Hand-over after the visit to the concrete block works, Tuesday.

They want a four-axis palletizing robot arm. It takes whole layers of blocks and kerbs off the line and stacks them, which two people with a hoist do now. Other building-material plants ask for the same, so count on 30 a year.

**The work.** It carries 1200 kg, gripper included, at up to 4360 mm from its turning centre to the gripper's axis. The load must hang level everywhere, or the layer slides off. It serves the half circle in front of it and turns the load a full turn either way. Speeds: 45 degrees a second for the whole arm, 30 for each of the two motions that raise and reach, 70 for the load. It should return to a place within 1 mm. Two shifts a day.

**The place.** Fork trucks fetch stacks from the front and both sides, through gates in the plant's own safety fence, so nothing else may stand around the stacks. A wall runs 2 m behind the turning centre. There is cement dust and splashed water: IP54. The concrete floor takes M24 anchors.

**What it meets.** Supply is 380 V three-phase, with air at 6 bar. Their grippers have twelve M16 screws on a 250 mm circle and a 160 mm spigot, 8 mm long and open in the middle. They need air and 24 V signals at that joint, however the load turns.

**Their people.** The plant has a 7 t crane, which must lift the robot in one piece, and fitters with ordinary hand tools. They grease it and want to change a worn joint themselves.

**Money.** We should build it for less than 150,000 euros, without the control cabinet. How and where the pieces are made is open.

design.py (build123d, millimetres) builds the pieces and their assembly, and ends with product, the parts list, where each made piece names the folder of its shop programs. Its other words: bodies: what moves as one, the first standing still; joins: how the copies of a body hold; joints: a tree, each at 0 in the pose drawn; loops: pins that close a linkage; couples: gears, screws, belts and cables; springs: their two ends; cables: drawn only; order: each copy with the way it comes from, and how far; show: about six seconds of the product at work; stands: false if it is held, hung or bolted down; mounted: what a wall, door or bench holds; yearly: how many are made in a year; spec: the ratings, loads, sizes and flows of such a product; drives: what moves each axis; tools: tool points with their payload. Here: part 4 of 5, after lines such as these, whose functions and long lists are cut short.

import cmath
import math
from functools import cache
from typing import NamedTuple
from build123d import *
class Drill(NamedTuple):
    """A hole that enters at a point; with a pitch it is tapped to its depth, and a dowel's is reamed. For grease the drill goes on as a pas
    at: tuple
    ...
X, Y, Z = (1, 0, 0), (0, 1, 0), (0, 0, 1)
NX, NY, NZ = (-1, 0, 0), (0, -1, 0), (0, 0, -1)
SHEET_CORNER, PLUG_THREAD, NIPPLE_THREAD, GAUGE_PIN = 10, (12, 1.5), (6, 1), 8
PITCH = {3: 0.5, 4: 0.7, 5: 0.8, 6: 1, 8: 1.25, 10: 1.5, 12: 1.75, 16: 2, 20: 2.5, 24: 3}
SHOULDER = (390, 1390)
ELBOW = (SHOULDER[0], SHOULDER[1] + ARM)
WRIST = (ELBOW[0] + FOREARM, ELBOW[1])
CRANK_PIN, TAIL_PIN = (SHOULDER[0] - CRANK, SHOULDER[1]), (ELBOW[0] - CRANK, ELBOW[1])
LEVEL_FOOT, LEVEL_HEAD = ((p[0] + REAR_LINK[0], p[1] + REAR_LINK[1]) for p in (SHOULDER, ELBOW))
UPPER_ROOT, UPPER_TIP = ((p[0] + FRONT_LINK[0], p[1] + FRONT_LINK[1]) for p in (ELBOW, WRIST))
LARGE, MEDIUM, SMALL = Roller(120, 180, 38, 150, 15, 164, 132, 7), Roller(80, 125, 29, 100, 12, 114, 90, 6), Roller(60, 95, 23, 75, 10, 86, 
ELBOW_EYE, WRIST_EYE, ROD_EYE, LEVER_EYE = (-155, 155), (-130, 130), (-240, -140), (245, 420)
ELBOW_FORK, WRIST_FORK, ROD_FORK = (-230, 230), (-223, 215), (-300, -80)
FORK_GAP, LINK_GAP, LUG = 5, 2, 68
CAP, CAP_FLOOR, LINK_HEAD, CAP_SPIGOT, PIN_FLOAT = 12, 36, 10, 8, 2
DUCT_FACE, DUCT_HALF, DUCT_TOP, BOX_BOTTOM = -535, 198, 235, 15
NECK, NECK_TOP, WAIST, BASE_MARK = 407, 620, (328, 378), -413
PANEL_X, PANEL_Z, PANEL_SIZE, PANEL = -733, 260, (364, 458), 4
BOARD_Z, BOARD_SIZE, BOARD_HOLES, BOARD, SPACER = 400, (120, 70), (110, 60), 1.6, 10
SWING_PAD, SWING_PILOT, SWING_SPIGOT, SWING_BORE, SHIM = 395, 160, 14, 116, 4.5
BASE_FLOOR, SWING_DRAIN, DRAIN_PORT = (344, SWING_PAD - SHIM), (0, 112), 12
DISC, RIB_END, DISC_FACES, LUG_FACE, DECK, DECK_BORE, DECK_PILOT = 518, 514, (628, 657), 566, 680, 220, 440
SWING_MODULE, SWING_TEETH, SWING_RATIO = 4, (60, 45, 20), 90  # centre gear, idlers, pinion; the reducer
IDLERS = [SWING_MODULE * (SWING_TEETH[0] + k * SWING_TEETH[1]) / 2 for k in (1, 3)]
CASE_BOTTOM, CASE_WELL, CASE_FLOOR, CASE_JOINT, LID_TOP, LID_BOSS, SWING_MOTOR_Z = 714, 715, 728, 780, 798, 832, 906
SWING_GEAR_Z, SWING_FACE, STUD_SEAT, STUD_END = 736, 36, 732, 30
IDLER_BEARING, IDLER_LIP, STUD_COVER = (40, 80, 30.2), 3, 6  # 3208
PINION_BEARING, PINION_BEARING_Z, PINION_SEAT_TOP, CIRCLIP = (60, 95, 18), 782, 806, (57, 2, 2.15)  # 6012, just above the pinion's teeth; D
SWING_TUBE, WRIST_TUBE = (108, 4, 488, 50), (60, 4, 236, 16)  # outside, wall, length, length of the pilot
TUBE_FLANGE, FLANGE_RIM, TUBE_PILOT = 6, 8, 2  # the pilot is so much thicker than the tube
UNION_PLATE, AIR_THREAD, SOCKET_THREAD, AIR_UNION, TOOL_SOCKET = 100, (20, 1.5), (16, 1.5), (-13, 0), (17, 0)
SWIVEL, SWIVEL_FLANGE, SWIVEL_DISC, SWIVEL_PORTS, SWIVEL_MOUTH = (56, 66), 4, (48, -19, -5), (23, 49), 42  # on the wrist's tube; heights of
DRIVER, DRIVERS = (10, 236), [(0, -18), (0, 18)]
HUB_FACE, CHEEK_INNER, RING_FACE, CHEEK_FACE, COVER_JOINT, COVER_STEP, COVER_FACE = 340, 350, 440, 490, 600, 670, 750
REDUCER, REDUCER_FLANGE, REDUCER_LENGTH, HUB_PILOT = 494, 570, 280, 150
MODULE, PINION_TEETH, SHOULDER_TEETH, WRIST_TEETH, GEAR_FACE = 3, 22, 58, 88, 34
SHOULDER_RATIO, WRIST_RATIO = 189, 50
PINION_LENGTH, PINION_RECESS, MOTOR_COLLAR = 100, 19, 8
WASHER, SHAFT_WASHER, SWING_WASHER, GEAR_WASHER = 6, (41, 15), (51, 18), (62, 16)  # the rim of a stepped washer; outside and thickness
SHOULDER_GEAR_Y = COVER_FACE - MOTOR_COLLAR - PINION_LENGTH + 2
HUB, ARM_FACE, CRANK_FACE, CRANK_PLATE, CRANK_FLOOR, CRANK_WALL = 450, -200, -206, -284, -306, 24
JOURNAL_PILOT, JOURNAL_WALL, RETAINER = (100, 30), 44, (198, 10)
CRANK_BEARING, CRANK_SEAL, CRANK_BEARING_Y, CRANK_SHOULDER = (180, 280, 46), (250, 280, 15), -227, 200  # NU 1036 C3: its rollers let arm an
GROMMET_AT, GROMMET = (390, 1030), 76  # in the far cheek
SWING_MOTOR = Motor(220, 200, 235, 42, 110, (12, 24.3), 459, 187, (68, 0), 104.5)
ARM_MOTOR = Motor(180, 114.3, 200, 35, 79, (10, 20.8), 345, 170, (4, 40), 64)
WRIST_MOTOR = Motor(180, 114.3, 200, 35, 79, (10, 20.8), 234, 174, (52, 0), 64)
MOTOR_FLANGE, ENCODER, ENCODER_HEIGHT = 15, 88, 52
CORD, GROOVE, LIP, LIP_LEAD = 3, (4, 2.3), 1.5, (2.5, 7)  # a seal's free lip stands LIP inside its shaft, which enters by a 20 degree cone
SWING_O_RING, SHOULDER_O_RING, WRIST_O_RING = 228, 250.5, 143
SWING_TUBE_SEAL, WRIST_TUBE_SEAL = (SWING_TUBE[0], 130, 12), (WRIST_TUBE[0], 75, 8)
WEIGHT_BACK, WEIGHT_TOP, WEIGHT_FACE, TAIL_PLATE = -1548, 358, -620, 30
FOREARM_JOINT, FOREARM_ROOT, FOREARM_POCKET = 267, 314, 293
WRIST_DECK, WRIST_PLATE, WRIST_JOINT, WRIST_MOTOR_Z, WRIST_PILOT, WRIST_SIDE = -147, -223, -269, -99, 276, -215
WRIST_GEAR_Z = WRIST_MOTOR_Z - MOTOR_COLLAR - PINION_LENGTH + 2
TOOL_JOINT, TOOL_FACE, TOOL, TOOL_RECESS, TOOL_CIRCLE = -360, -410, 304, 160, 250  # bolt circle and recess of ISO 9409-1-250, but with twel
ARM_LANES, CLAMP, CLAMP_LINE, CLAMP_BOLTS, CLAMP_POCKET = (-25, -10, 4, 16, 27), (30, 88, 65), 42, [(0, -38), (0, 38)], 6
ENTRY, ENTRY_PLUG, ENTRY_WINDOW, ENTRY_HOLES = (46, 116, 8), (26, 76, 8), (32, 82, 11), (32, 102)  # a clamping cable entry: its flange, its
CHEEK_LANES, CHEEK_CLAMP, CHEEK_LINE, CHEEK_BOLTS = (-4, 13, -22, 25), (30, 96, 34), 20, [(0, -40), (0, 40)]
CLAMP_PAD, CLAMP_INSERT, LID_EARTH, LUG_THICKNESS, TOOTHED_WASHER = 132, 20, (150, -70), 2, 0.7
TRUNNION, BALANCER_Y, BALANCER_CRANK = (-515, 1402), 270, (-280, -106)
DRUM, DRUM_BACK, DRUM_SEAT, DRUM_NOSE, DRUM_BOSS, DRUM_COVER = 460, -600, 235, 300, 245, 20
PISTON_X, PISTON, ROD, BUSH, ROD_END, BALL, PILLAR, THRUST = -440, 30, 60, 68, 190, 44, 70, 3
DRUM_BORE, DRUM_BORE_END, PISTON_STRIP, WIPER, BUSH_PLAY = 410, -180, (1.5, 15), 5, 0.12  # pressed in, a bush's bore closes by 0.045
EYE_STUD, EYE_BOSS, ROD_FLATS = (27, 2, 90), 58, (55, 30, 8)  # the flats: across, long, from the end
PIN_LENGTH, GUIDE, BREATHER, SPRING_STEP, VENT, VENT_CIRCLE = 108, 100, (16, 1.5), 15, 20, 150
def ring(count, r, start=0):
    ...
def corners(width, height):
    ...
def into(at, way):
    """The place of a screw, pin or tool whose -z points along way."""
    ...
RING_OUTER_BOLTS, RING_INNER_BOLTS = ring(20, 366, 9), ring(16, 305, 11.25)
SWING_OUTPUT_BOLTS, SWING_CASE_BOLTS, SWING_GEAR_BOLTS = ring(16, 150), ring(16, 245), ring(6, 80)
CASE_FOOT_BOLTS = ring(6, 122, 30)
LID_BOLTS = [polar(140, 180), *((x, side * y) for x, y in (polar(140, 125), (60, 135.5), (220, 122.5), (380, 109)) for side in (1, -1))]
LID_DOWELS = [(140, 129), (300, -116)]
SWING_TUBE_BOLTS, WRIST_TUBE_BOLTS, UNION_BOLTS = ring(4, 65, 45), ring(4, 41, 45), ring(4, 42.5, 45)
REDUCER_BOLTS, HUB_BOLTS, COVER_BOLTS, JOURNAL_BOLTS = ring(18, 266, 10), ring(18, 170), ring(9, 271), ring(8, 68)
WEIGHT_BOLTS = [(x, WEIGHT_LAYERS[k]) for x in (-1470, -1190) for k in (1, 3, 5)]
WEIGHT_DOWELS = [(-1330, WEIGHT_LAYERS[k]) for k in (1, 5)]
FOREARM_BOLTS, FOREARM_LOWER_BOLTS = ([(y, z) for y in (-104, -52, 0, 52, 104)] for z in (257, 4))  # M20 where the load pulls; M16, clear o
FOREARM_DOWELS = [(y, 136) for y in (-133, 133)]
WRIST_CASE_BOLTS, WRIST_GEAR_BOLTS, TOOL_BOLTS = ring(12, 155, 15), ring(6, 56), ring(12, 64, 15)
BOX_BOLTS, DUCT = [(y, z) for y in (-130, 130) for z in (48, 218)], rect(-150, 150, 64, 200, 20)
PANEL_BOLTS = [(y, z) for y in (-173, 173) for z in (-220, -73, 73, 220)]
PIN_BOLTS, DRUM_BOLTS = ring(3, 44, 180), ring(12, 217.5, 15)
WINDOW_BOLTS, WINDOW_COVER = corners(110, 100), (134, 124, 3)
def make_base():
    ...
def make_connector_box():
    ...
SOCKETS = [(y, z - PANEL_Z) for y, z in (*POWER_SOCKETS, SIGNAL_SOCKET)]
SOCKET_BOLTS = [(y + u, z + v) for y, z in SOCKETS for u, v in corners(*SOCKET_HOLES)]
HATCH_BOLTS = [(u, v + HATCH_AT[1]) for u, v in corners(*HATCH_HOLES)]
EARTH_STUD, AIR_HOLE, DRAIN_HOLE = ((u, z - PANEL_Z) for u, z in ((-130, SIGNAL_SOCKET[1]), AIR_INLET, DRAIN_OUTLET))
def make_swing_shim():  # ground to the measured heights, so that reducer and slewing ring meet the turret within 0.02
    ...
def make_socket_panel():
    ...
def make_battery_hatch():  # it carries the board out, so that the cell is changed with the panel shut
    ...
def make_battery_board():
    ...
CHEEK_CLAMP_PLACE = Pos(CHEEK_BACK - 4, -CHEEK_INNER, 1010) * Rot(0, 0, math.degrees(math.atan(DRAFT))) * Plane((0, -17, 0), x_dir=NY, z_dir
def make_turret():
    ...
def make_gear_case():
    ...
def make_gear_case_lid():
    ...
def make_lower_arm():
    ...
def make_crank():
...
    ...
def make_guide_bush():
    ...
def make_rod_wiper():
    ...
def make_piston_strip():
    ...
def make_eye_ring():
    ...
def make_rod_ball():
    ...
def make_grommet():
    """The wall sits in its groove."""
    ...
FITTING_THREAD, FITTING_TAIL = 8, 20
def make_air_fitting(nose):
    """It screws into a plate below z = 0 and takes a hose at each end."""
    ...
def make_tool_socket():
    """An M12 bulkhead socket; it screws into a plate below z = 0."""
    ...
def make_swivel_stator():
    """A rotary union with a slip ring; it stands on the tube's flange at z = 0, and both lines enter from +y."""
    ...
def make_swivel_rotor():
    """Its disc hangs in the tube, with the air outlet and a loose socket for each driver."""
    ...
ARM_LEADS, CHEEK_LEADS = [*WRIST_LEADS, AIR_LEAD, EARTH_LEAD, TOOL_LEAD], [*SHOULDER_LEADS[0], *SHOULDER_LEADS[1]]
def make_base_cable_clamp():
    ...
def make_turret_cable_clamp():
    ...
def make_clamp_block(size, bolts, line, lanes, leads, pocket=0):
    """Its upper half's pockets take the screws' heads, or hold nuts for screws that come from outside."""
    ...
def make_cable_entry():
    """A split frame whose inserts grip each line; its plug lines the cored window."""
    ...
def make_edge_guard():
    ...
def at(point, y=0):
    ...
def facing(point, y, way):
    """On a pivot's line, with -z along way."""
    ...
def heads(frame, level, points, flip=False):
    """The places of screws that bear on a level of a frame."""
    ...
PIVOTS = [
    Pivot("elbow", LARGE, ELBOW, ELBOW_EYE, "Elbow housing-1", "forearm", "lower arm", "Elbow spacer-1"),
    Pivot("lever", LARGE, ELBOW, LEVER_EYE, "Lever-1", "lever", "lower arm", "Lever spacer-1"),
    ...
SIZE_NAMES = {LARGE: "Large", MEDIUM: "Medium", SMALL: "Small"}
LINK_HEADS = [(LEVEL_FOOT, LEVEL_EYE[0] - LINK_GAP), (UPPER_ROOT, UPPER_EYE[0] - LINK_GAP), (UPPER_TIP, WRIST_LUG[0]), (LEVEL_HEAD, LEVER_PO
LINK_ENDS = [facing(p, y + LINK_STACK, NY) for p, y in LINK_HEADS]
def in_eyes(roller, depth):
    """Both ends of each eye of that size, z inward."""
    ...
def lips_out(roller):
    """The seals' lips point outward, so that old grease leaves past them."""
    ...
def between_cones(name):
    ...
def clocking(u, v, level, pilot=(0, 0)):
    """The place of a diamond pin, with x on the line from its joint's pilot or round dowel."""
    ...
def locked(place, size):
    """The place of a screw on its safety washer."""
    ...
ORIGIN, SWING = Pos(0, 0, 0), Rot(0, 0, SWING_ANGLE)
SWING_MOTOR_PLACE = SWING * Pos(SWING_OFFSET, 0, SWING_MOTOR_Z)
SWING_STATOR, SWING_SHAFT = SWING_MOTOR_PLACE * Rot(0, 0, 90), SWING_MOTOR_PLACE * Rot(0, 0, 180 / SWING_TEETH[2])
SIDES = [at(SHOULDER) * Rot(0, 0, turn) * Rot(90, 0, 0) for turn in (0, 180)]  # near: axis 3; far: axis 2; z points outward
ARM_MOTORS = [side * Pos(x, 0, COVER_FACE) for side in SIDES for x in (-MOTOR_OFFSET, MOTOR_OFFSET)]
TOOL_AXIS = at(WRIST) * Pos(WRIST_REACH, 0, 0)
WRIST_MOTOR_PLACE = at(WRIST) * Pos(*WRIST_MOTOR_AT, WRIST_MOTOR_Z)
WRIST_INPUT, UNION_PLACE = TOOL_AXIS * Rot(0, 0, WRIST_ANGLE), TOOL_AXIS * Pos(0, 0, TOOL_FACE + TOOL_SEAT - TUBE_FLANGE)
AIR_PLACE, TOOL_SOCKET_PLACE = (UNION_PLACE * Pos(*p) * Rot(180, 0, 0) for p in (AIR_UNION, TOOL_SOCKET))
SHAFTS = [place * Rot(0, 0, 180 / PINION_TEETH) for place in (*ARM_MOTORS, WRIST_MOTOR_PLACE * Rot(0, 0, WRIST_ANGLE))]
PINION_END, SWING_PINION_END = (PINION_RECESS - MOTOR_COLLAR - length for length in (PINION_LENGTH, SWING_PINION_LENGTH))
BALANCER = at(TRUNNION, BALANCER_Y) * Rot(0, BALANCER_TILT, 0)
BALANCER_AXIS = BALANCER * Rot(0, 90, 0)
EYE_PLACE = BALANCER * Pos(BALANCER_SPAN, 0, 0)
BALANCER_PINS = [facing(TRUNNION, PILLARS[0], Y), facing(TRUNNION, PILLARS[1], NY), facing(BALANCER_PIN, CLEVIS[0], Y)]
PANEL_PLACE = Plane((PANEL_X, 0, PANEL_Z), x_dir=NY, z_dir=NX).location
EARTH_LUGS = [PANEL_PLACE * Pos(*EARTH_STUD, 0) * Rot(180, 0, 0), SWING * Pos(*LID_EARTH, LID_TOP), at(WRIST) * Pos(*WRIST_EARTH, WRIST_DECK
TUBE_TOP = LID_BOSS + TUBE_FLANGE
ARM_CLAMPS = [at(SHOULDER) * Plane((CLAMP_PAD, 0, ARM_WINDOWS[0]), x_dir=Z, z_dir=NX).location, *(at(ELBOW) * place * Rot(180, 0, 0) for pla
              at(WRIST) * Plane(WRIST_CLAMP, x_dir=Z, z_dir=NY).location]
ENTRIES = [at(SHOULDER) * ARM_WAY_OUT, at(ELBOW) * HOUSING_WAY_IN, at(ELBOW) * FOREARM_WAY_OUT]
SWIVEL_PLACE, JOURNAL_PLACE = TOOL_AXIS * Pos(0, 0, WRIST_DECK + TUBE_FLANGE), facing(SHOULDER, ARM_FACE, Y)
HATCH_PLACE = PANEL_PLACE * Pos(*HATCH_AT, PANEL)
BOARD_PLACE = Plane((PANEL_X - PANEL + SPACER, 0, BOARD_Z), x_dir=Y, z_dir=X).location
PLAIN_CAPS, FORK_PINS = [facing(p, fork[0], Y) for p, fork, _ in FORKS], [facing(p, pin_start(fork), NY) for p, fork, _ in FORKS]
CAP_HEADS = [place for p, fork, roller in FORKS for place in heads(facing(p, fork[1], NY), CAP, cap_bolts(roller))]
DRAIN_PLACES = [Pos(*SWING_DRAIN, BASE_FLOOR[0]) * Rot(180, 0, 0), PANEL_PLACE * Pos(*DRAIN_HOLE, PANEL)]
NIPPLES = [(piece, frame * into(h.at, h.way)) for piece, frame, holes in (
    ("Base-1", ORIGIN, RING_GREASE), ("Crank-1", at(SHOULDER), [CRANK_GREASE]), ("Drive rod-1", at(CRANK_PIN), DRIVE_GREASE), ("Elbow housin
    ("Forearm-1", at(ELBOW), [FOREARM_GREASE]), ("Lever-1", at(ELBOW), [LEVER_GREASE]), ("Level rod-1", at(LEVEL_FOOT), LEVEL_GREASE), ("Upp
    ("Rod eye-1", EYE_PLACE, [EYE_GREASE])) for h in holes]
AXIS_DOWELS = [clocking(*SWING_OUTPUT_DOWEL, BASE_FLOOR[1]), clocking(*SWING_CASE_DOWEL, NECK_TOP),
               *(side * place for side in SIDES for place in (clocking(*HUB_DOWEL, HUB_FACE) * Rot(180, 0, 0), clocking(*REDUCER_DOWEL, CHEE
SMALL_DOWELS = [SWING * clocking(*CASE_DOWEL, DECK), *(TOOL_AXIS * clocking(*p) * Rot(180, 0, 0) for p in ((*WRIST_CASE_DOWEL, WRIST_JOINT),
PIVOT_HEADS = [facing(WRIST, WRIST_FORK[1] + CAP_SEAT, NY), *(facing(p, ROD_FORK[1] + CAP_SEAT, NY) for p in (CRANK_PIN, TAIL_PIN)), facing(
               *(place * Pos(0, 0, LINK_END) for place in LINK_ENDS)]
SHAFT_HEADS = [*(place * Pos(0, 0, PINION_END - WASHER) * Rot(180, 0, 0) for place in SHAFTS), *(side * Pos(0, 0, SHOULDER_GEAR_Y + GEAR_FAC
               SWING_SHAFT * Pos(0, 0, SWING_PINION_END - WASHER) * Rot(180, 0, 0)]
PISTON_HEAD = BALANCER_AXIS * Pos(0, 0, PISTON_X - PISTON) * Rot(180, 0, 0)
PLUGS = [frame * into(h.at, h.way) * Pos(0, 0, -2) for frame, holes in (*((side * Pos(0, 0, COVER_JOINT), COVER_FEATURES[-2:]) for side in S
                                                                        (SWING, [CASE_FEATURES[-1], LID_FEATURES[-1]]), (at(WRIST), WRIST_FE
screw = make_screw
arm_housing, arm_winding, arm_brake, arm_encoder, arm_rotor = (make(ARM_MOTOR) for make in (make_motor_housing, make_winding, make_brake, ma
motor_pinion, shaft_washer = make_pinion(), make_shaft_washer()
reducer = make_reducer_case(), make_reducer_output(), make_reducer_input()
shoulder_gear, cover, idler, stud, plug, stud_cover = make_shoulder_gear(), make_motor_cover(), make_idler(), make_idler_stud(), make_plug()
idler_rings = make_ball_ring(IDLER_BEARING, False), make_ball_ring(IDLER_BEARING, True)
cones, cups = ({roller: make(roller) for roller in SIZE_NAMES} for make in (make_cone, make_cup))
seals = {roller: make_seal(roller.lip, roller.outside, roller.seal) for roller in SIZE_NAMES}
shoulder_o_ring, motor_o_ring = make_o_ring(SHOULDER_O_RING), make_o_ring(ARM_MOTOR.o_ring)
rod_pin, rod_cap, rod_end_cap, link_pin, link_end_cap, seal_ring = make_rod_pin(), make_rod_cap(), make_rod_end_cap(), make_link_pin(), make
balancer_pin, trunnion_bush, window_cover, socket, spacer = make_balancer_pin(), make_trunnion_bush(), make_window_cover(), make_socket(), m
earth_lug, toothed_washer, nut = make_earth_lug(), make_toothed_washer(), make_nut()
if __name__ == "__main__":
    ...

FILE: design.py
    arm_clamp = make_clamp_block(CLAMP, CLAMP_BOLTS, CLAMP_LINE, ARM_LANES, ARM_LEADS, CLAMP_POCKET)
    shaft_lock, pivot_lock, gear_washer, rod_spacer, link_spacer = make_lock_washer(12), make_lock_washer(16), make_gear_washer(), make_rod_spacer(), make_link_spacer()
    large_dowel, small_dowel = make_diamond_pin(16, 20, 20), make_diamond_pin(10, 12, 12)
    nipple, cable_entry, driver, fitting = make_nipple(), make_cable_entry(), make_swivel_driver(), make_air_fitting(28)
    assembly = Compound(children=[
        ORIGIN * make_base(),  # Base-1
        ORIGIN * make_connector_box(),  # Connector box-1
        *[into((DUCT_FACE - 16, y, z), X) * screw(10, 35) for y, z in BOX_BOLTS],  # Box screw
        PANEL_PLACE * make_socket_panel(),  # Socket panel-1
        *[p * screw(6, 14) for p in heads(PANEL_PLACE, PANEL, PANEL_BOLTS)],  # Panel screw
        *[p * socket for p in heads(PANEL_PLACE, PANEL, SOCKETS[:2])],  # Power socket
        PANEL_PLACE * Pos(*SOCKETS[2], PANEL) * socket,  # Signal socket-1
        *[p * screw(4, 10) for p in heads(PANEL_PLACE, PANEL + 5, SOCKET_BOLTS)],  # Socket screw
        PANEL_PLACE * Pos(*AIR_HOLE, PANEL) * make_air_fitting(28),  # Air inlet-1
        *[place * fitting for place in DRAIN_PLACES],  # Drain fitting
        *[place * earth_lug for place in EARTH_LUGS],  # Earth lug
        *[place * Pos(0, 0, LUG_THICKNESS) * toothed_washer for place in EARTH_LUGS],  # Toothed washer
        EARTH_LUGS[0] * Pos(0, 0, LUG_THICKNESS + TOOTHED_WASHER) * screw(6, 14),  # Earth bolt-1
        PANEL_PLACE * Pos(*EARTH_STUD, PANEL) * nut,  # Earth nut-1
        *[place * Pos(0, 0, LUG_THICKNESS + TOOTHED_WASHER) * screw(6, 10) for place in EARTH_LUGS[1:]],  # Earth screw
        ORIGIN * make_base_cable_clamp(),  # Base cable clamp-1
        Pos(0, 0, TUBE_TOP) * make_turret_cable_clamp(),  # Turret cable clamp-1
        Pos(0, 0, TUBE_TOP - SWING_TUBE[2]) * make_edge_guard(),  # Edge guard-1
        *[place * arm_clamp for place in ARM_CLAMPS],  # Arm cable clamp
        *[p * screw(6, 70) for p in heads(ARM_CLAMPS[0], CLAMP[2] - CLAMP_POCKET, CLAMP_BOLTS)],  # Clamp screw
        *[p * screw(6, 70) for place in ARM_CLAMPS[1:3] for p in heads(place, -WINDOW_COVER[2], CLAMP_BOLTS, True)],  # Clamp screw
        *[p * screw(6, 70) for p in heads(ARM_CLAMPS[3], CLAMP[2] - CLAMP_POCKET, CLAMP_BOLTS)],  # Clamp screw
        *[p * nut for place in ARM_CLAMPS[1:3] for p in heads(place, CLAMP[2] - CLAMP_POCKET, CLAMP_BOLTS)],  # Clamp nut
        CHEEK_CLAMP_PLACE * make_clamp_block(CHEEK_CLAMP, CHEEK_BOLTS, CHEEK_LINE, CHEEK_LANES, CHEEK_LEADS),  # Cheek cable clamp-1
        *[p * screw(6, 45) for p in heads(CHEEK_CLAMP_PLACE, CHEEK_CLAMP[2], CHEEK_BOLTS)],  # Cheek clamp screw
        HATCH_PLACE * make_battery_hatch(),  # Battery hatch-1
        *[p * screw(4, 8) for p in heads(PANEL_PLACE, 2 * PANEL, HATCH_BOLTS)],  # Hatch screw
        *[p * spacer for p in heads(HATCH_PLACE, 0, corners(*BOARD_HOLES), True)],  # Board spacer
        BOARD_PLACE * make_battery_board(),  # Battery board-1
        *[p * screw(3, 6) for p in heads(BOARD_PLACE, BOARD, corners(*BOARD_HOLES))],  # Board screw
        ORIGIN * make_slewing_outer(),  # Slewing outer ring-1
        ORIGIN * make_slewing_inner(),  # Slewing inner ring-1
        *[p * screw(16, 80) for p in heads(ORIGIN, RING_BOLT_SEAT, RING_OUTER_BOLTS)],  # Outer ring screw
        *[p * screw(20, 90) for p in heads(ORIGIN, DECK, RING_INNER_BOLTS)],  # Inner ring screw
        Pos(0, 0, BASE_FLOOR[1]) * make_swing_shim(),  # Swing shim-1
        *[place * large_dowel for place in AXIS_DOWELS],  # Axis dowel
        *[place * small_dowel for place in SMALL_DOWELS],  # Small dowel
        ORIGIN * make_swing_case(),  # Swing reducer case-1
        ORIGIN * make_swing_output(),  # Swing reducer output-1
        SWING * make_swing_input(),  # Swing reducer input-1
        Pos(0, 0, NECK_TOP) * make_o_ring(SWING_O_RING),  # Swing reducer O-ring-1
        Pos(0, 0, SWING_PAD - SWING_SPIGOT) * make_seal(*SWING_TUBE_SEAL),  # Cable tube seal-1
        *[p * screw(16, 240) for p in heads(ORIGIN, SWING_BOLT_SEAT, SWING_OUTPUT_BOLTS)],  # Swing output screw
        *[p * screw(16, 90) for p in heads(ORIGIN, DECK, SWING_CASE_BOLTS)],  # Swing case screw
        ORIGIN * make_turret(),  # Turret-1
        SWING * make_gear_case(),  # Gear case-1
        *[p * screw(10, 55) for p in heads(SWING, CASE_WELL, CASE_FOOT_BOLTS)],  # Gear case screw
        SWING * Pos(0, 0, SWING_GEAR_Z) * make_swing_gear(),  # Swing gear-1
        *[p * screw(10, 30) for p in heads(SWING, SWING_GEAR_Z + SWING_WEB, SWING_GEAR_BOLTS)],  # Swing gear screw
        *[SWING * Pos(x, 0, STUD_SEAT) * stud for x in IDLERS],  # Idler stud
        *[SWING * Pos(x, 0, SWING_GEAR_Z + IDLER_LIP) * idler_rings[0] for x in IDLERS],  # Idler inner ring
        *[SWING * Pos(x, 0, SWING_GEAR_Z + IDLER_LIP) * idler_rings[1] for x in IDLERS],  # Idler outer ring
        *[SWING * Pos(x, 0, SWING_GEAR_Z) * idler for x in IDLERS],  # Idler
        *[SWING * Pos(x, 0, LID_TOP) * stud_cover for x in IDLERS],  # Stud cover
        SWING * Pos(*LID_DOWELS[0], CASE_JOINT - 15) * make_dowel(8, 28),  # Lid dowel-1
        SWING * clocking(*LID_DOWELS[1], CASE_JOINT, LID_DOWELS[0]) * make_diamond_pin(8, 15, 13),  # Lid diamond pin-1
        SWING * make_gear_case_lid(),  # Gear case lid-1
        *[p * screw(8, 35) for p in heads(SWING, LID_TOP, LID_BOLTS)],  # Lid screw
        SWING * Pos(0, 0, TUBE_TOP - SWING_TUBE[2]) * make_cable_tube(),  # Cable tube-1
        *[p * screw(6, 16) for p in heads(SWING, TUBE_TOP, SWING_TUBE_BOLTS)],  # Cable tube screw
        SWING_STATOR * make_motor_housing(SWING_MOTOR),  # Swing motor-1
        SWING_STATOR * make_winding(SWING_MOTOR),  # Swing winding-1
        SWING_STATOR * make_brake(SWING_MOTOR),  # Swing brake-1
        SWING_STATOR * make_encoder(SWING_MOTOR),  # Swing encoder-1
        SWING_MOTOR_PLACE * Rot(180, 0, 0) * make_o_ring(SWING_MOTOR.o_ring),  # Swing motor O-ring-1
        SWING_SHAFT * make_rotor(SWING_MOTOR),  # Swing rotor-1
        SWING_SHAFT * Pos(0, 0, -MOTOR_COLLAR) * make_swing_pinion(),  # Swing pinion-1
        SWING_SHAFT * Pos(0, 0, PINION_SHOULDER - MOTOR_COLLAR) * make_ball_ring(PINION_BEARING, False),  # Pinion inner ring-1
        SWING_SHAFT * Pos(0, 0, PINION_SHOULDER - MOTOR_COLLAR) * make_ball_ring(PINION_BEARING, True),  # Pinion outer ring-1
        SWING_SHAFT * Pos(0, 0, PINION_GROOVE[1] - MOTOR_COLLAR) * make_circlip(),  # Pinion circlip-1
        SWING_SHAFT * Pos(0, 0, SWING_PINION_END - WASHER) * make_swing_washer(),  # Swing washer-1
        locked(SHAFT_HEADS[7], 12) * screw(12, 70),  # Swing pinion screw-1
        *[side * Pos(0, 0, HUB_FACE) * reducer[0] for side in SIDES],  # Shoulder reducer case
        *[side * Pos(0, 0, HUB_FACE) * reducer[1] for side in SIDES],  # Shoulder reducer output
        *[side * Pos(0, 0, HUB_FACE) * reducer[2] for side in SIDES],  # Shoulder reducer input
        *[side * Pos(0, 0, COVER_JOINT) * shoulder_o_ring for side in SIDES],  # Shoulder O-ring
        *[p * screw(16, 120) for side in SIDES for p in heads(side, HUB_FACE + REDUCER_BOLT_SEAT, REDUCER_BOLTS)],  # Reducer screw
        *[p * screw(20, 280) for side in SIDES for p in heads(side, HUB_FACE + HUB_BOLT_SEAT, HUB_BOLTS)],  # Hub screw
        *[side * Pos(0, 0, SHOULDER_GEAR_Y) * shoulder_gear for side in SIDES],  # Shoulder gear
        *[side * Pos(0, 0, COVER_JOINT) * cover for side in SIDES],  # Motor cover
        *[p * screw(8, 80, True) for side in SIDES for p in heads(side, COVER_STEP, COVER_BOLTS)],  # Cover screw
        *[place * plug for place in PLUGS],  # Grease plug
        *[place * nipple for _, place in NIPPLES],  # Grease nipple
        *[place * arm_housing for place in ARM_MOTORS],  # Shoulder motor
        *[place * arm_winding for place in ARM_MOTORS],  # Shoulder winding
        *[place * arm_brake for place in ARM_MOTORS],  # Shoulder brake
        *[place * arm_encoder for place in ARM_MOTORS],  # Shoulder encoder
        *[place * arm_rotor for place in SHAFTS[:4]],  # Shoulder rotor
        WRIST_MOTOR_PLACE * make_motor_housing(WRIST_MOTOR),  # Wrist motor-1
        WRIST_MOTOR_PLACE * make_winding(WRIST_MOTOR),  # Wrist winding-1
        WRIST_MOTOR_PLACE * make_brake(WRIST_MOTOR),  # Wrist brake-1
        WRIST_MOTOR_PLACE * make_encoder(WRIST_MOTOR),  # Wrist encoder-1
        SHAFTS[4] * make_rotor(WRIST_MOTOR),  # Wrist rotor-1
        *[place * Rot(180, 0, 0) * motor_o_ring for place in (*ARM_MOTORS, WRIST_MOTOR_PLACE)],  # Motor O-ring
        *[place * Pos(0, 0, -MOTOR_COLLAR) * motor_pinion for place in SHAFTS],  # Pinion
        *[place * Pos(0, 0, PINION_END - WASHER) * shaft_washer for place in SHAFTS],  # Shaft washer
        *[side * Pos(0, 0, SHOULDER_GEAR_Y + GEAR_FACE) * gear_washer for side in SIDES],  # Gear washer
        *[place * shaft_lock for place in SHAFT_HEADS],  # Shaft lock washer
        *[locked(place, 12) * screw(12, 35) for place in SHAFT_HEADS[:5]],  # Pinion screw
        *[locked(place, 12) * screw(12, 40) for place in SHAFT_HEADS[5:7]],  # Shoulder gear screw
        *[p * screw(12, 30) for place in (*ARM_MOTORS, WRIST_MOTOR_PLACE) for p in heads(place, MOTOR_FLANGE, ring(4, ARM_MOTOR.circle / 2, 45))],  # Motor screw
        *[p * screw(12, 30) for p in heads(SWING_MOTOR_PLACE, MOTOR_FLANGE, ring(4, SWING_MOTOR.circle / 2, 45))],  # Motor screw
        facing(GROMMET_AT, CHEEK_FACE, NY) * make_grommet(),  # Grommet-1
        *[place * cable_entry for place in ENTRIES],  # Cable entry
        *[p * screw(5, 16) for place in ENTRIES for p in heads(place, ENTRY[2], corners(*ENTRY_HOLES))],  # Entry screw
        at(SHOULDER) * make_lower_arm(),  # Lower arm-1
        JOURNAL_PLACE * make_crank_journal(),  # Crank journal-1
        JOURNAL_PLACE * Pos(0, 0, JOURNAL_TOP) * make_crank_retainer(),  # Crank retainer-1
        *[p * screw(16, 110) for p in heads(JOURNAL_PLACE, JOURNAL_TOP + RETAINER[1], JOURNAL_BOLTS)],  # Journal screw
        at(SHOULDER) * make_crank(),  # Crank-1
        facing(SHOULDER, CRANK_BEARING_Y, Y) * make_roller_ring(False),  # Crank inner ring-1
        facing(SHOULDER, CRANK_BEARING_Y, Y) * make_roller_ring(True),  # Crank outer ring-1
        facing(SHOULDER, CRANK_FACE - 1 - CRANK_SEAL[2], NY) * make_seal(*CRANK_SEAL),  # Crank seal-1
        at(SHOULDER) * make_counterweight(),  # Counterweight-1
        *[at(SHOULDER) * facing(p, ROD_FORK[0] + TAIL_PLATE, NY) * screw(20, 60) for p in WEIGHT_BOLTS],  # Weight screw
        at(SHOULDER) * facing(WEIGHT_DOWELS[0], ROD_FORK[0] - 26, NY) * make_dowel(20, 50),  # Weight dowel-1
        at(SHOULDER) * facing(WEIGHT_DOWELS[1], ROD_FORK[0], Y) * Rot(0, 0, 90) * make_diamond_pin(20, 24, 26),  # Weight diamond pin-1
        at(CRANK_PIN) * make_drive_rod(),  # Drive rod-1
        at(ELBOW) * make_elbow_housing(),  # Elbow housing-1
        at(ELBOW) * make_forearm(),  # Forearm-1
        *[at(ELBOW) * into((FOREARM_POCKET, y, z), NX) * screw(20, 55) for y, z in FOREARM_BOLTS],  # Forearm screw
        *[at(ELBOW) * into((FOREARM_POCKET, y, z), NX) * screw(16, 50) for y, z in FOREARM_LOWER_BOLTS],  # Lower forearm screw
        at(ELBOW) * into((FOREARM_JOINT - 20, *FOREARM_DOWELS[0]), NX) * make_dowel(16, 40),  # Forearm dowel-1
        at(ELBOW) * Plane((FOREARM_JOINT, *FOREARM_DOWELS[1]), x_dir=Y, z_dir=X).location * large_dowel,  # Forearm diamond pin-1
        *[at(ELBOW) * place * window_cover for place in WINDOW_PLACES],  # Window cover
        *[p * screw(6, 10) for place in WINDOW_PLACES for p in heads(at(ELBOW) * place, WINDOW_COVER[2], WINDOW_BOLTS)],  # Window screw
        at(ELBOW) * make_lever(),  # Lever-1
        at(LEVEL_FOOT) * make_level_rod(),  # Level rod-1
        at(UPPER_ROOT) * make_upper_rod(),  # Upper rod-1
        at(WRIST) * make_wrist(),  # Wrist-1
        *[p * cones[LARGE] for p in in_eyes(LARGE, LARGE.inset)],  # Large cone
        *[p * cups[LARGE] for p in in_eyes(LARGE, LARGE.inset)],  # Large cup
        *[p * seals[LARGE] for p in lips_out(LARGE)],  # Large seal
        *[p * cones[MEDIUM] for p in in_eyes(MEDIUM, MEDIUM.inset)],  # Medium cone
        *[p * cups[MEDIUM] for p in in_eyes(MEDIUM, MEDIUM.inset)],  # Medium cup
        *[p * seals[MEDIUM] for p in lips_out(MEDIUM)],  # Medium seal
        *[p * cones[SMALL] for p in in_eyes(SMALL, SMALL.inset)],  # Small cone
        *[p * cups[SMALL] for p in in_eyes(SMALL, SMALL.inset)],  # Small cup
        *[p * seals[SMALL] for p in lips_out(SMALL)],  # Small seal
        *[p * seal_ring for p in in_eyes(SMALL, -LINK_GAP)],  # Seal ring
        between_cones("Elbow")[0] * make_elbow_spacer(),  # Elbow spacer-1
        between_cones("Lever")[0] * make_lever_spacer(),  # Lever spacer-1
        between_cones("Wrist")[0] * make_wrist_spacer(),  # Wrist spacer-1
        *[place * rod_spacer for place in between_cones("Rod")],  # Rod spacer
        *[place * link_spacer for place in between_cones("Link")],  # Link spacer
        *[place * screw(8, 25, True) for place in CAP_HEADS],  # Cap screw
        *[place * pivot_lock for place in PIVOT_HEADS],  # Pivot lock washer
        *[locked(place, 16) * screw(16, 45) for place in PIVOT_HEADS[:4]],  # Pivot screw
        *[locked(place, 16) * screw(16, 50) for place in PIVOT_HEADS[4:]],  # Link screw

        FORK_PINS[0] * make_elbow_pin(),  # Elbow pin-1
        PLAIN_CAPS[0] * make_elbow_cap(),  # Elbow cap-1
        facing(ELBOW, ELBOW_FORK[1], NY) * make_elbow_sleeve(),  # Elbow sleeve-1
        facing(ELBOW, LEVER_EYE[1] + LINK_GAP, NY) * make_lever_cap(),  # Lever cap-1
        FORK_PINS[1] * make_wrist_pin(),  # Wrist pin-1
        PLAIN_CAPS[1] * make_wrist_cap(),  # Wrist cap-1
        facing(WRIST, WRIST_FORK[1], NY) * make_wrist_end_cap(),  # Wrist end cap-1
        *[place * rod_pin for place in FORK_PINS[2:]],  # Rod pin
        PLAIN_CAPS[2] * rod_cap,  # Crank cap-1
        facing(CRANK_PIN, ROD_FORK[1], NY) * rod_end_cap,  # Crank end cap-1
        PLAIN_CAPS[3] * rod_cap,  # Rod cap-1
        facing(TAIL_PIN, ROD_FORK[1], NY) * rod_end_cap,  # Rod end cap-1
        *[facing(p, y, Y) * link_pin for p, y in LINK_HEADS],  # Link pin
        *[place * link_end_cap for place in LINK_ENDS],  # Link end cap
        TOOL_AXIS * make_wrist_case(),  # Wrist reducer case-1
        TOOL_AXIS * make_wrist_output(),  # Wrist reducer output-1
        WRIST_INPUT * make_wrist_input(),  # Wrist reducer input-1
        TOOL_AXIS * Pos(0, 0, WRIST_JOINT) * make_o_ring(WRIST_O_RING),  # Wrist reducer O-ring-1
        TOOL_AXIS * Pos(0, 0, TOOL_JOINT - 6) * make_seal(*WRIST_TUBE_SEAL),  # Hose tube seal-1
        *[p * screw(12, 90) for p in heads(TOOL_AXIS, WRIST_BOLT_SEAT, WRIST_CASE_BOLTS, True)],  # Wrist case screw
        WRIST_INPUT * Pos(0, 0, WRIST_GEAR_Z) * make_wrist_gear(),  # Wrist gear-1
        *[p * screw(8, 25) for p in heads(WRIST_INPUT, WRIST_GEAR_Z + WRIST_WEB, WRIST_GEAR_BOLTS)],  # Wrist gear screw
        TOOL_AXIS * Pos(0, 0, TOOL_FACE) * make_tool_flange(),  # Tool flange-1
        *[p * screw(12, 50) for p in heads(TOOL_AXIS, TOOL_FACE + TOOL_SEAT, TOOL_BOLTS, True)],  # Tool flange screw
        TOOL_AXIS * Pos(0, 0, WRIST_DECK + TUBE_FLANGE - WRIST_TUBE[2]) * make_hose_tube(),  # Hose tube-1
        SWIVEL_PLACE * make_swivel_stator(),  # Swivel stator-1
        SWIVEL_PLACE * make_swivel_rotor(),  # Swivel rotor-1
        *[p * screw(5, 16) for p in heads(SWIVEL_PLACE, SWIVEL_FLANGE, WRIST_TUBE_BOLTS)],  # Hose tube screw
        *[p * driver for p in heads(UNION_PLACE, TUBE_FLANGE, DRIVERS)],  # Swivel driver
        *[p * screw(5, 16) for p in heads(UNION_PLACE, 0, DRIVERS, True)],  # Driver screw
        UNION_PLACE * make_union_plate(),  # Union plate-1
        *[p * screw(5, 12) for p in heads(UNION_PLACE, 0, UNION_BOLTS, True)],  # Union screw
        AIR_PLACE * make_air_fitting(12),  # Air union-1
        TOOL_SOCKET_PLACE * make_tool_socket(),  # Tool socket-1
        BALANCER * make_balancer_drum(),  # Balancer drum-1
        BALANCER_AXIS * Pos(0, 0, DRUM_NOSE - WIPER - GUIDE) * make_guide_bush(),  # Guide bush-1
        BALANCER_AXIS * Pos(0, 0, DRUM_NOSE - WIPER) * make_rod_wiper(),  # Rod wiper-1
        *[facing(TRUNNION, BALANCER_Y + side * DRUM_BOSS, (0, -side, 0)) * trunnion_bush for side in (-1, 1)],  # Trunnion bush
        BALANCER_AXIS * Pos(0, 0, PISTON_X) * make_outer_spring(),  # Outer spring-1
        BALANCER_AXIS * Pos(0, 0, PISTON_X + SPRING_STEP) * make_inner_spring(),  # Inner spring-1
        BALANCER_AXIS * Pos(0, 0, PISTON_X) * make_piston(),  # Piston-1
        BALANCER_AXIS * Pos(0, 0, PISTON_X) * make_piston_strip(),  # Piston strip-1
        BALANCER_AXIS * Pos(0, 0, PISTON_X) * make_balancer_rod(),  # Balancer rod-1
        PISTON_HEAD * make_lock_washer(20),  # Piston lock washer-1
        locked(PISTON_HEAD, 20) * screw(20, 70),  # Piston screw-1
        BALANCER_AXIS * Pos(0, 0, PISTON_X + ROD_LENGTH + EYE_STUD[2] / 2) * make_eye_stud(),  # Eye stud-1
        EYE_PLACE * make_rod_eye(),  # Rod eye-1
        EYE_PLACE * make_eye_ring(),  # Eye ring-1
        EYE_PLACE * make_rod_ball(),  # Rod ball-1
        BALANCER_AXIS * Pos(0, 0, DRUM_BACK - DRUM_COVER) * make_drum_cover(),  # Drum cover-1
        BALANCER_AXIS * Pos(0, 0, DRUM_BACK - DRUM_COVER) * Rot(180, 0, 0) * make_breather(),  # Breather-1
        *[p * screw(10, 45) for p in heads(BALANCER_AXIS, DRUM_BACK - DRUM_COVER, DRUM_BOLTS, True)],  # Drum screw
        *[place * balancer_pin for place in BALANCER_PINS],  # Balancer pin
        *[p * screw(8, 25, True) for place in BALANCER_PINS for p in heads(place, CAP, PIN_BOLTS)],  # Balancer pin screw
    ])

# ---------------------------------------------------------------- the product

RED, LIGHT, DARK, BLACK, BRIGHT = "#c4161c paint", "#b4b8bc paint", "#4c4e50 paint", "blackened steel", "steel"
IRON, ALLOY, GEAR_STEEL, C45, MILD = "ductile iron", "alloy steel 42CrMo4", "case-hardening steel 16MnCr5", "steel C45", "mild steel S235"

MADE = {
    (IRON, RED): ["Base", "Connector box", "Gear case", "Gear case lid", "Lower arm", "Drive rod", "Level rod", "Upper rod", "Lever", "Elbow housing", "Forearm", "Wrist"],
    (IRON, LIGHT): ["Turret", "Motor cover"],
    (IRON, DARK): ["Crank", "Balancer drum", "Rod eye"],
    ("cast iron", DARK): ["Counterweight"],
    (ALLOY, BRIGHT): ["Elbow pin", "Wrist pin", "Rod pin", "Idler stud"],
    (ALLOY, RED): ["Link pin"],
    (ALLOY, BLACK): ["Shaft washer", "Swing washer", "Gear washer"],
    (ALLOY, DARK): ["Tool flange"],
    (C45, RED): ["Elbow cap", "Elbow sleeve", "Lever cap", "Wrist cap", "Wrist end cap", "Rod cap", "Rod end cap", "Link end cap"],
    (C45, BLACK): ["Piston", "Seal ring", "Crank journal", "Crank retainer", "Cable tube", "Hose tube"],
    (GEAR_STEEL, BRIGHT): ["Pinion", "Swing pinion", "Shoulder gear", "Swing gear", "Wrist gear", "Idler", "Balancer pin"],
    ("hardened shaft steel", "chrome"): ["Balancer rod"],
    (MILD, RED): ["Socket panel", "Battery hatch", "Window cover"],
    ("structural steel S355", BRIGHT): ["Elbow spacer", "Lever spacer", "Wrist spacer", "Rod spacer", "Link spacer"],
    (MILD, BRIGHT): ["Swing shim"],
    (MILD, DARK): ["Drum cover"],
    (MILD, "zinc steel"): ["Union plate", "Swivel driver"],
    ("spring steel", "black paint"): ["Outer spring", "Inner spring"],
    ("FR4", "green plastic"): ["Battery board"],
}
SCREWS = {  # size, length, count; class 12.9, torqued, with threadlocker
    "Box screw": (10, 35, len(BOX_BOLTS)), "Panel screw": (6, 14, len(PANEL_BOLTS)), "Socket screw": (4, 10, len(SOCKET_BOLTS)), "Hatch screw": (4, 8, 4), "Board screw": (3, 6, 4),
    "Earth bolt": (6, 14, 1), "Earth screw": (6, 10, 2), "Clamp screw": (6, 70, 8), "Cheek clamp screw": (6, 45, 2), "Entry screw": (5, 16, 12),
    "Outer ring screw": (16, 80, len(RING_OUTER_BOLTS)), "Inner ring screw": (20, 90, len(RING_INNER_BOLTS)),
    "Swing output screw": (16, 240, len(SWING_OUTPUT_BOLTS)), "Swing case screw": (16, 90, len(SWING_CASE_BOLTS)),
    "Gear case screw": (10, 55, len(CASE_FOOT_BOLTS)), "Swing gear screw": (10, 30, len(SWING_GEAR_BOLTS)), "Lid screw": (8, 35, len(LID_BOLTS)), "Cable tube screw": (6, 16, 4),
    "Swing pinion screw": (12, 70, 1), "Pinion screw": (12, 35, 5), "Shoulder gear screw": (12, 40, 2), "Motor screw": (12, 30, 24),
    "Reducer screw": (16, 120, 2 * len(REDUCER_BOLTS)), "Hub screw": (20, 280, 2 * len(HUB_BOLTS)), "Cover screw": (8, 80, 2 * len(COVER_BOLTS)), "Journal screw": (16, 110, len(JOURNAL_BOLTS)),
    "Weight screw": (20, 60, len(WEIGHT_BOLTS)), "Forearm screw": (20, 55, len(FOREARM_BOLTS)), "Lower forearm screw": (16, 50, len(FOREARM_LOWER_BOLTS)), "Window screw": (6, 10, 8),
    "Pivot screw": (16, 45, 4), "Link screw": (16, 50, 4),
    "Wrist case screw": (12, 90, len(WRIST_CASE_BOLTS)), "Wrist gear screw": (8, 25, len(WRIST_GEAR_BOLTS)), "Tool flange screw": (12, 50, len(TOOL_BOLTS)), "Hose tube screw": (5, 16, 4), "Union screw": (5, 12, 4),
    "Driver screw": (5, 16, 2), "Piston screw": (20, 70, 1), "Drum screw": (10, 45, len(DRUM_BOLTS)),
}


def threads(holes):
    return [{"male": False, "d": h.d, "pitch": h.pitch, "from": list(h.at), "to": list(Vector(h.at) + Vector(h.way) * h.depth)} for h in holes if isinstance(h, Drill) and h.pitch]


def stud_thread(d, pitch, start, end):
    return {"male": True, "d": d, "pitch": pitch, "from": start, "to": end}


def bought(name, kilograms, finish=BRIGHT, holes=(), material="steel", male=()):
    return {"bought": name, "grams": round(kilograms * 1000, 1), "finish": finish, "material": material, "threads": [*threads(holes), *male]}


def copies(name, *numbers):
    return [f"{name}-{n}" for n in numbers]


def screws(name, part=0, parts=1):
    """All screws of that name, or one of their equal parts."""
    count = SCREWS[name][2] // parts
    return copies(name, *range(part * count + 1, (part + 1) * count + 1))


def first(*names):
    return [f"{name}-1" for name in names]


def fixed_parts(motor):
    """A motor's housing with its winding, brake and encoder."""
    return [motor.replace("motor", part) for part in ("motor", "winding", "brake", "encoder")]


def cap_screws(k):
    """Those of the k-th fork."""
    return copies("Cap screw", *range(4 * k + 1, 4 * k + 5))


def nipples(*holders):
    return [f"Grease nipple-{k}" for k, (piece, _) in enumerate(NIPPLES, 1) if piece in holders]


def fitted(pivot, kind):
    """The near and the far cone, cup, seal or seal ring of a pivot."""
    k = [p for p in PIVOTS if p.roller == pivot.roller].index(pivot)
    return copies("Seal ring" if kind == "ring" else f"{SIZE_NAMES[pivot.roller]} {kind}", 2 * k + 1, 2 * k + 2)


SLEWING = "crossed-roller slewing ring 560 x 780 x 80, preloaded, sealed"
SWING_REDUCER = f"hollow cycloidal reducer 540, ratio {SWING_RATIO}, 12 kN m, sealed"
SHOULDER_REDUCER = f"two-stage cycloidal reducer 570 x {REDUCER_LENGTH}, ratio {SHOULDER_RATIO}, 20 kN m at 15 rpm, 50 kN m starting, sealed"
WRIST_REDUCER = f"hollow cycloidal reducer 340, ratio {WRIST_RATIO}, 2 kN m, sealed"
SWING_SERVO = "AC servo motor 380 V 11 kW 70 N m, 24 V brake, absolute encoder, PTC thermal protector, shaft seal"
ARM_SERVO = "AC servo motor 380 V 7.5 kW 48 N m, 24 V brake, absolute encoder, PTC thermal protector, shaft seal"
WRIST_SERVO = "AC servo motor 380 V 2.9 kW 19 N m, 24 V brake, absolute encoder, PTC thermal protector, shaft seal"
AIR_STUD = [stud_thread(*AIR_THREAD, [0, 0, 0], [0, 0, -FITTING_THREAD])]
CRANK_UNIT = "cylindrical roller bearing NU 1036 C3, 180 x 280 x 46"
PINION_UNIT = "deep-groove ball bearing 6012, 60 x 95 x 18"
SWIVEL_UNIT = "rotary union, one air passage 8 mm 10 bar, with 12-way slip ring 30 V 2 A, flanged, sealed"
EYE_UNIT = "spherical plain bearing GE 60 ES, 60 x 90 x 44, sealed"

pieces = {name: {"folder": name.lower().replace(" ", "_"), "material": material, "finish": finish} for (material, finish), names in MADE.items() for name in names}
pieces |= {"Crank cap": pieces["Rod cap"] | {"finish": DARK}, "Crank end cap": pieces["Rod end cap"] | {"finish": DARK}}
pieces |= {name: {"bought": f"ISO4762 M{size}x{length}"} for name, (size, length, _) in SCREWS.items()}
pieces |= {
    "Balancer pin screw": {"bought": "ISO10642 M8x25"}, "Cover screw": {"bought": "ISO10642 M8x80", "finish": LIGHT}, "Cap screw": {"bought": "ISO10642 M8x25"},
    "Eye stud": bought("stud DIN 976 M27x2 x 90, class 10.9, with threadlocker", 0.37, BLACK, male=[stud_thread(*EYE_STUD[:2], [0, 0, 0], [0, 0, -EYE_STUD[2]])]),
    "Grease nipple": bought("flush grease nipple DIN 3405 A M6", 0.002, "zinc steel", male=[stud_thread(*NIPPLE_THREAD, [0, 0, 0], [0, 0, -6])]),
    "Grease plug": bought("taper plug DIN 906 M12x1.5", 0.007, BLACK, male=[stud_thread(*PLUG_THREAD, [0, 0, 0], [0, 0, -10])]),
    "Breather": bought("sintered breather plug M16x1.5", 0.03, "brass", material="brass", male=[stud_thread(*BREATHER, [0, 0, 0], [0, 0, -12])]),
    "Stud cover": bought("sealing cap 30 x 6 NBR", 0.005, "black rubber", material="rubber NBR"),
    **{f"{name} lock washer": bought(f"serrated safety washer M{size}", kilograms, BLACK) for name, size, kilograms in (("Shaft", 12, 0.001), ("Pivot", 16, 0.0022), ("Piston", 20, 0.004))},
    "Lid dowel": {"bought": "ISO2338 8x28"}, "Weight dowel": {"bought": "ISO2338 20x50"}, "Forearm dowel": {"bought": "ISO2338 16x40"},
    **{name: bought(f"diamond dowel pin {size}, hardened and ground, shank r6", kilograms) for name, size, kilograms in (
        ("Axis dowel", "16 x 40", 0.052), ("Small dowel", "10 x 24", 0.012), ("Lid diamond pin", "8 x 28", 0.009), ("Weight diamond pin", "20 x 50", 0.1), ("Forearm diamond pin", "16 x 40", 0.052))},
    "Slewing outer ring": bought(SLEWING, 58), "Slewing inner ring": bought(SLEWING, 60, holes=RING_THREADS),
    "Swing reducer case": bought(SWING_REDUCER, 120, holes=SWING_CASE_THREADS), "Swing reducer output": bought(SWING_REDUCER, 150), "Swing reducer input": bought(SWING_REDUCER, 22, holes=SWING_INPUT_THREADS),
    "Shoulder reducer case": bought(SHOULDER_REDUCER, 150, LIGHT, REDUCER_THREADS), "Shoulder reducer output": bought(SHOULDER_REDUCER, 250), "Shoulder reducer input": bought(SHOULDER_REDUCER, 8, holes=INPUT_THREADS),
    "Wrist reducer case": bought(WRIST_REDUCER, 23, RED, WRIST_CASE_HOLES), "Wrist reducer output": bought(WRIST_REDUCER, 29, holes=WRIST_OUTPUT_THREADS), "Wrist reducer input": bought(WRIST_REDUCER, 4, holes=WRIST_INPUT_THREADS),
    "Idler inner ring": bought("double-row ball bearing 3208, 40 x 80 x 30.2", 0.3), "Idler outer ring": bought("double-row ball bearing 3208, 40 x 80 x 30.2", 0.28),
    "Pinion inner ring": bought(PINION_UNIT, 0.23), "Pinion outer ring": bought(PINION_UNIT, 0.19), "Pinion circlip": bought("external circlip DIN 471 60 x 2", 0.013, BLACK, material="spring steel") | {"flexible": True},
    "Swivel stator": bought(SWIVEL_UNIT, 0.4, "aluminium", material="aluminium"), "Swivel rotor": bought(SWIVEL_UNIT, 0.4),
    "Crank inner ring": bought(CRANK_UNIT, 2.7), "Crank outer ring": bought(CRANK_UNIT, 7.8),
    "Rod wiper": bought("rod wiper 60 x 68 x 5 NBR", 0.01, "black rubber", material="rubber NBR"), "Piston strip": bought("PTFE-bronze guide tape 1.5 x 15, cut from the roll", 0.09, "brown plastic", material="PTFE") | {"flexible": True},
    "Guide bush": bought("self-lubricating bronze bush 60 x 68 x 100", 0.7, "bronze", material="phosphor bronze"), "Trunnion bush": bought("self-lubricating flanged bronze bush 60 x 68 x 38", 0.3, "bronze", material="phosphor bronze"),
    "Eye ring": bought(EYE_UNIT, 0.45), "Rod ball": bought(EYE_UNIT, 0.53),
    "Grommet": bought("grooved rubber cable grommet 76 x 56", 0.1, "black rubber", material="rubber NBR"),
    "Cable entry": bought("split cable entry frame 116 x 46 with strain-relief inserts, 5 ways", 0.1, "black plastic", material="PA6"),
    "Power socket": bought("heavy-duty connector 24B, three motor modules 690 V 100 A with brake pairs, keyed", 0.45, "grey paint", material="aluminium"),
    "Signal socket": bought("heavy-duty connector 24B, 64 poles, keyed", 0.4, "grey paint", material="aluminium"),
    "Air inlet": bought("push-in bulkhead fitting 12 mm M20x1.5", 0.07, "nickel", material="brass", male=AIR_STUD),
    "Air union": bought("push-in bulkhead fitting 12 mm M20x1.5", 0.06, "nickel", material="brass", male=AIR_STUD),
    "Drain fitting": bought("push-in bulkhead fitting 12 mm M20x1.5, with blanking plug", 0.07, "nickel", material="brass", male=AIR_STUD),
    "Tool socket": bought("bulkhead socket M12, 12 poles, 30 V 1.5 A, keyed, M16x1.5", 0.025, "nickel", material="brass", male=[stud_thread(*SOCKET_THREAD, [0, 0, 0], [0, 0, -FITTING_THREAD])]),
    "Earth lug": bought("ring terminal M6 10 mm2", 0.005, "tin", material="copper"), "Toothed washer": bought("toothed lock washer DIN 6798 A 6.4", 0.0003),
    "Clamp nut": {"bought": "ISO7040 M6"}, "Earth nut": {"bought": "ISO7040 M6"},
    "Base cable clamp": bought("split cable clamp insert 300 x 136, 16 ways", 0.95, "black rubber", material="rubber NBR"),
    "Turret cable clamp": bought("split cable clamp insert 100, 15 ways", 0.18, "black rubber", material="rubber NBR"),
    "Arm cable clamp": bought("split cable clamp block 88, 5 ways", 0.13, "black plastic", material="PP"),
    "Cheek cable clamp": bought("split cable clamp block 96, 4 ways", 0.07, "black plastic", material="PP"),
    "Edge guard": bought("edge guard grommet for a 100 bore", 0.02, "black rubber", material="rubber NBR"),
    "Board spacer": bought("hexagon spacer M3x10 male-female", 0.002, "brass", SPACER_THREADS, "brass", [stud_thread(3, PITCH[3], [0, 0, 0], [0, 0, -PANEL])]),
}
for name, servo, motor, kilograms in (("Swing", SWING_SERVO, SWING_MOTOR, 85), ("Shoulder", ARM_SERVO, ARM_MOTOR, 42), ("Wrist", WRIST_SERVO, WRIST_MOTOR, 22)):
    pieces |= {f"{name} motor": bought(servo, 0.2 * kilograms, DARK, material="aluminium"), f"{name} winding": bought(servo, 0.43 * kilograms, "copper"), f"{name} brake": bought(servo, 0.1 * kilograms, BLACK),
               f"{name} encoder": bought(servo, 0.02 * kilograms, DARK, material="aluminium"), f"{name} rotor": bought(servo, 0.25 * kilograms, holes=motor_threads(motor))}
for name, radius in (("Swing reducer", SWING_O_RING), ("Shoulder", SHOULDER_O_RING), ("Wrist reducer", WRIST_O_RING), ("Swing motor", SWING_MOTOR.o_ring), ("Motor", ARM_MOTOR.o_ring)):
    pieces[f"{name} O-ring"] = bought(f"O-ring {2 * radius - CORD:g} x {CORD} NBR", radius / 18000, "black rubber", material="rubber NBR")
for name, (shaft, outside, width) in (("Cable tube", SWING_TUBE_SEAL), ("Hose tube", WRIST_TUBE_SEAL), ("Crank", CRANK_SEAL)):
    pieces[f"{name} seal"] = bought(f"radial lip seal {shaft} x {outside} x {width} NBR", outside / 1800, "black rubber", material="rubber NBR")
for (roller, size), number, kilograms in zip(SIZE_NAMES.items(), (32024, 32016, 32012), (3.3, 1.27, 0.59)):
    bearing = f"tapered roller bearing {number}, {roller.bore} x {roller.outside} x {roller.width}"
    pieces |= {f"{size} cone": bought(bearing, 0.65 * kilograms), f"{size} cup": bought(bearing, 0.35 * kilograms),
               f"{size} seal": bought(f"radial lip seal {roller.lip} x {roller.outside} x {roller.seal} NBR", kilograms / 16, "black rubber", material="rubber NBR")}

SHAFT_BODIES = ["axis 3 leading rotor", "axis 3 following rotor", "axis 2 leading rotor", "axis 2 following rotor", "axis 4 rotor"]
ROTORS = [*copies("Shoulder rotor", 1, 2, 3, 4), "Wrist rotor-1"]
STATORS = [*copies("Shoulder motor", 1, 2, 3, 4), "Wrist motor-1"]
bodies = {
    "base": ["Base-1"],
    "turret": [*first("Turret", "Slewing inner ring", "Swing reducer case", "Gear case", "Gear case lid", "Cable tube", "Small dowel", "Link pin", "Link end cap", "Link screw"),
               *first("Swing reducer O-ring", "Swing motor O-ring", "Turret cable clamp", "Edge guard"), "Earth lug-2", "Toothed washer-2", "Earth screw-1", "Pivot lock washer-5",
               *first("Grommet", "Cheek cable clamp", "Pinion outer ring", "Lid dowel", "Lid diamond pin"), *copies("Axis dowel", 2, 4, 6), *screws("Cheek clamp screw"), *copies("Shoulder O-ring", 1, 2), *copies("Motor O-ring", 1, 2, 3, 4),
               *(c for name in ("Inner ring screw", "Swing case screw", "Gear case screw", "Lid screw", "Cable tube screw", "Reducer screw", "Cover screw") for c in screws(name)),
               *(c for name in ("Idler stud", "Idler inner ring", "Shoulder reducer case", "Motor cover", "Stud cover", "Balancer pin") for c in copies(name, 1, 2)),
               *(c for motor in ("Swing motor-1", *STATORS[:4]) for c in fixed_parts(motor)), *copies("Grease plug", *range(1, 7)), *copies("Motor screw", *range(1, 17), *range(21, 25)), *copies("Balancer pin screw", *range(1, 7))],
    "lower arm": [*first("Lower arm", "Crank journal", "Crank inner ring", "Crank retainer", "Elbow pin", "Elbow cap", "Elbow sleeve", "Lever cap"), *cap_screws(0), "Pivot screw-4", "Pivot lock washer-4", "Shoulder reducer output-2", *screws("Hub screw", 1, 2),
                  "Balancer pin-3", *copies("Balancer pin screw", 7, 8, 9), "Rod ball-1", "Axis dowel-5", "Cable entry-1", *screws("Entry screw", 0, 3), "Arm cable clamp-1", *screws("Clamp screw", 0, 4), *screws("Journal screw")],
    "crank": [*first("Crank", "Crank seal", "Crank outer ring", "Counterweight", "Shoulder reducer output", "Rod pin", "Crank cap", "Crank end cap"), "Pivot screw-2", "Pivot lock washer-2", *cap_screws(2),
              "Axis dowel-3", *screws("Hub screw", 0, 2), *screws("Weight screw"), *first("Weight dowel", "Weight diamond pin")],
    "drive rod": ["Drive rod-1"],
    "forearm": [*first("Elbow housing", "Forearm", "Rod cap", "Rod end cap"), "Rod pin-2", "Pivot screw-3", "Pivot lock washer-3", *cap_screws(3), *copies("Cable entry", 2, 3), *copies("Entry screw", *range(5, 13)),
                *screws("Forearm screw"), *screws("Lower forearm screw"), *screws("Window screw"), *first("Forearm dowel", "Forearm diamond pin"), *copies("Window cover", 1, 2),
                *copies("Arm cable clamp", 2, 3), *copies("Clamp screw", 3, 4, 5, 6), *copies("Clamp nut", 1, 2, 3, 4)],
    "lever": ["Lever-1", *copies("Link pin", 2, 4), *copies("Link end cap", 2, 4), *copies("Link screw", 2, 4), *copies("Pivot lock washer", 6, 8)],
    "level rod": ["Level rod-1"],
    "upper rod": ["Upper rod-1"],
    "wrist": [*first("Wrist", "Wrist pin", "Wrist cap", "Wrist end cap", "Pivot screw", "Wrist reducer case", "Hose tube", "Swivel stator"), "Small dowel-2", *fixed_parts(STATORS[4]), "Arm cable clamp-4", *screws("Clamp screw", 3, 4),
              *cap_screws(1), *copies("Pivot lock washer", 1, 7), *copies("Grease plug", 7, 8), "Earth lug-3", "Toothed washer-3", "Earth screw-2",
              "Wrist reducer O-ring-1", "Motor O-ring-5", "Link pin-3", "Link end cap-3", "Link screw-3", *screws("Wrist case screw"), *screws("Hose tube screw"), *screws("Motor screw", 4, 6)],
    "flange": [*first("Tool flange", "Wrist reducer output", "Hose tube seal", "Union plate", "Air union", "Tool socket", "Swivel rotor"), "Small dowel-3", *screws("Tool flange screw"), *screws("Union screw"),
               *copies("Swivel driver", 1, 2), *screws("Driver screw")],
    "balancer drum": [*first("Balancer drum", "Guide bush", "Rod wiper", "Drum cover", "Breather", "Outer spring", "Inner spring"), *copies("Trunnion bush", 1, 2), *screws("Drum screw")],
    "balancer rod": first("Balancer rod", "Piston", "Piston strip", "Piston lock washer", "Piston screw", "Eye stud", "Rod eye", "Eye ring"),
    "axis 1 input": [*first("Swing reducer input", "Swing gear"), *screws("Swing gear screw")],
    "inner idler": first("Idler", "Idler outer ring"),
    "outer idler": ["Idler-2", "Idler outer ring-2"],
    "axis 1 rotor": [*first("Swing rotor", "Swing pinion", "Pinion inner ring", "Pinion circlip", "Swing washer"), "Shaft lock washer-8", "Swing pinion screw-1"],
    **{f"axis {axis} input": [f"Shoulder reducer input-{k}", f"Shoulder gear-{k}", f"Gear washer-{k}", f"Shaft lock washer-{5 + k}", f"Shoulder gear screw-{k}"] for k, axis in ((1, 3), (2, 2))},
    "axis 4 input": [*first("Wrist reducer input", "Wrist gear"), *screws("Wrist gear screw")],
    **{body: [rotor, f"Pinion-{k}", f"Shaft washer-{k}", f"Shaft lock washer-{k}", f"Pinion screw-{k}"] for k, (body, rotor) in enumerate(zip(SHAFT_BODIES, ROTORS), 1)},
}
for pivot in PIVOTS:
    bodies[pivot.eye_body] += [*fitted(pivot, "cup"), *fitted(pivot, "seal")]
    bodies[pivot.pin_body] += [pivot.spacer, *fitted(pivot, "cone"), *(fitted(pivot, "ring") if pivot.roller == SMALL else [])]
for members in bodies.values():
    members += nipples(*members)


def point(place, *local):
    return list((place * Pos(*local)).position) if local else list(place.position)


def hinge(name, on_body, moves, place, axis=NY, **more):
    return {"name": name, "type": "hinge", "on": on_body, "moves": moves, "at": point(place), "axis": list(axis), **more}


def middle(name):
    pivot = next(p for p in PIVOTS if p.name == name)
    return at(pivot.at, sum(pivot.faces) / 2)


def mesh(follows, drive, ratio, follower, driver, **more):
    return {"follows": follows, "drive": drive, "ratio": ratio, "between": [follower, driver], **more}


def put(what, way=None, travel=None):
    return {"put": what if isinstance(what, list) else [what], **({"from": list(way), "travel": travel} if way else {})}


def led(what, *moves):
    return {"put": what, "path": [list(move) for move in moves]}


def group(name, *steps):
    return {"group": name, "steps": list(steps)}


def nipple_steps(holder):
    return [put(f"Grease nipple-{k}", tuple(Plane(place).z_dir), 10) for k, (piece, place) in enumerate(NIPPLES, 1) if piece == holder]


def fill_eyes(eye):
    """Bearings, spacers, seals and seal rings go into a link's eyes from both sides."""
    steps = nipple_steps(eye)
    for pivot in (p for p in PIVOTS if p.eye == eye):
        for k, way in enumerate((NY, Y)):
            steps += [put(pivot.spacer, Y, pivot.faces[1] - pivot.faces[0])] if k else []
            steps += [put([fitted(pivot, "cup")[k], fitted(pivot, "cone")[k]], way, 70), put(fitted(pivot, "seal")[k], way, 30)]
            steps += [put(fitted(pivot, "ring")[k], way, 30)] if pivot.roller == SMALL else []
    return steps


def motor_steps(name, stator, rotor, o_ring, parts, bolts, out, *aside):
    back = tuple(-c for c in out)
    return [group(name, put([*fixed_parts(stator), rotor]), *aside, *(put(part, back, 130) for part in (o_ring, *parts))), put(f"@{name}", out, 260), put(bolts, out, 60)]

def fork_steps(pin, cap, far_cap, k, travel):
    return [put(pin, NY, travel), put(cap, NY, 20), put(far_cap, Y, 210 if k == 0 else 110), put(cap_screws(k), Y, 35)]


def pivot_screw_steps(k):
    return [put(f"Pivot lock washer-{k}", Y, 30), put(f"Pivot screw-{k}", Y, 70)]


def link_steps(k):
    return [put(f"Link pin-{k}", NY, 165), put(f"Link end cap-{k}", Y, 20), put(f"Pivot lock washer-{4 + k}", Y, 10), put(f"Link screw-{k}", Y, 60)]


def earth_steps(k, screw, out):
    return [put(part, out, 20) for part in (f"Earth lug-{k}", f"Toothed washer-{k}", screw)]


def entry_steps(k):
    out = tuple(Plane(ENTRIES[k - 1]).z_dir)
    return [put(f"Cable entry-{k}", out, 40), put(screws("Entry screw", k - 1, 3), out, 25)]


def window_steps(k):
    inward = tuple(-c for c in WINDOW_WAY)
    return [group(f"window {k}", put(f"Window cover-{k}"), put(f"Arm cable clamp-{k + 1}", inward, 20), put(copies("Clamp nut", 2 * k - 1, 2 * k), inward, 15), put(screws("Clamp screw", k, 4), WINDOW_WAY, 80)),
            put(f"@window {k}", WINDOW_WAY, 85)]
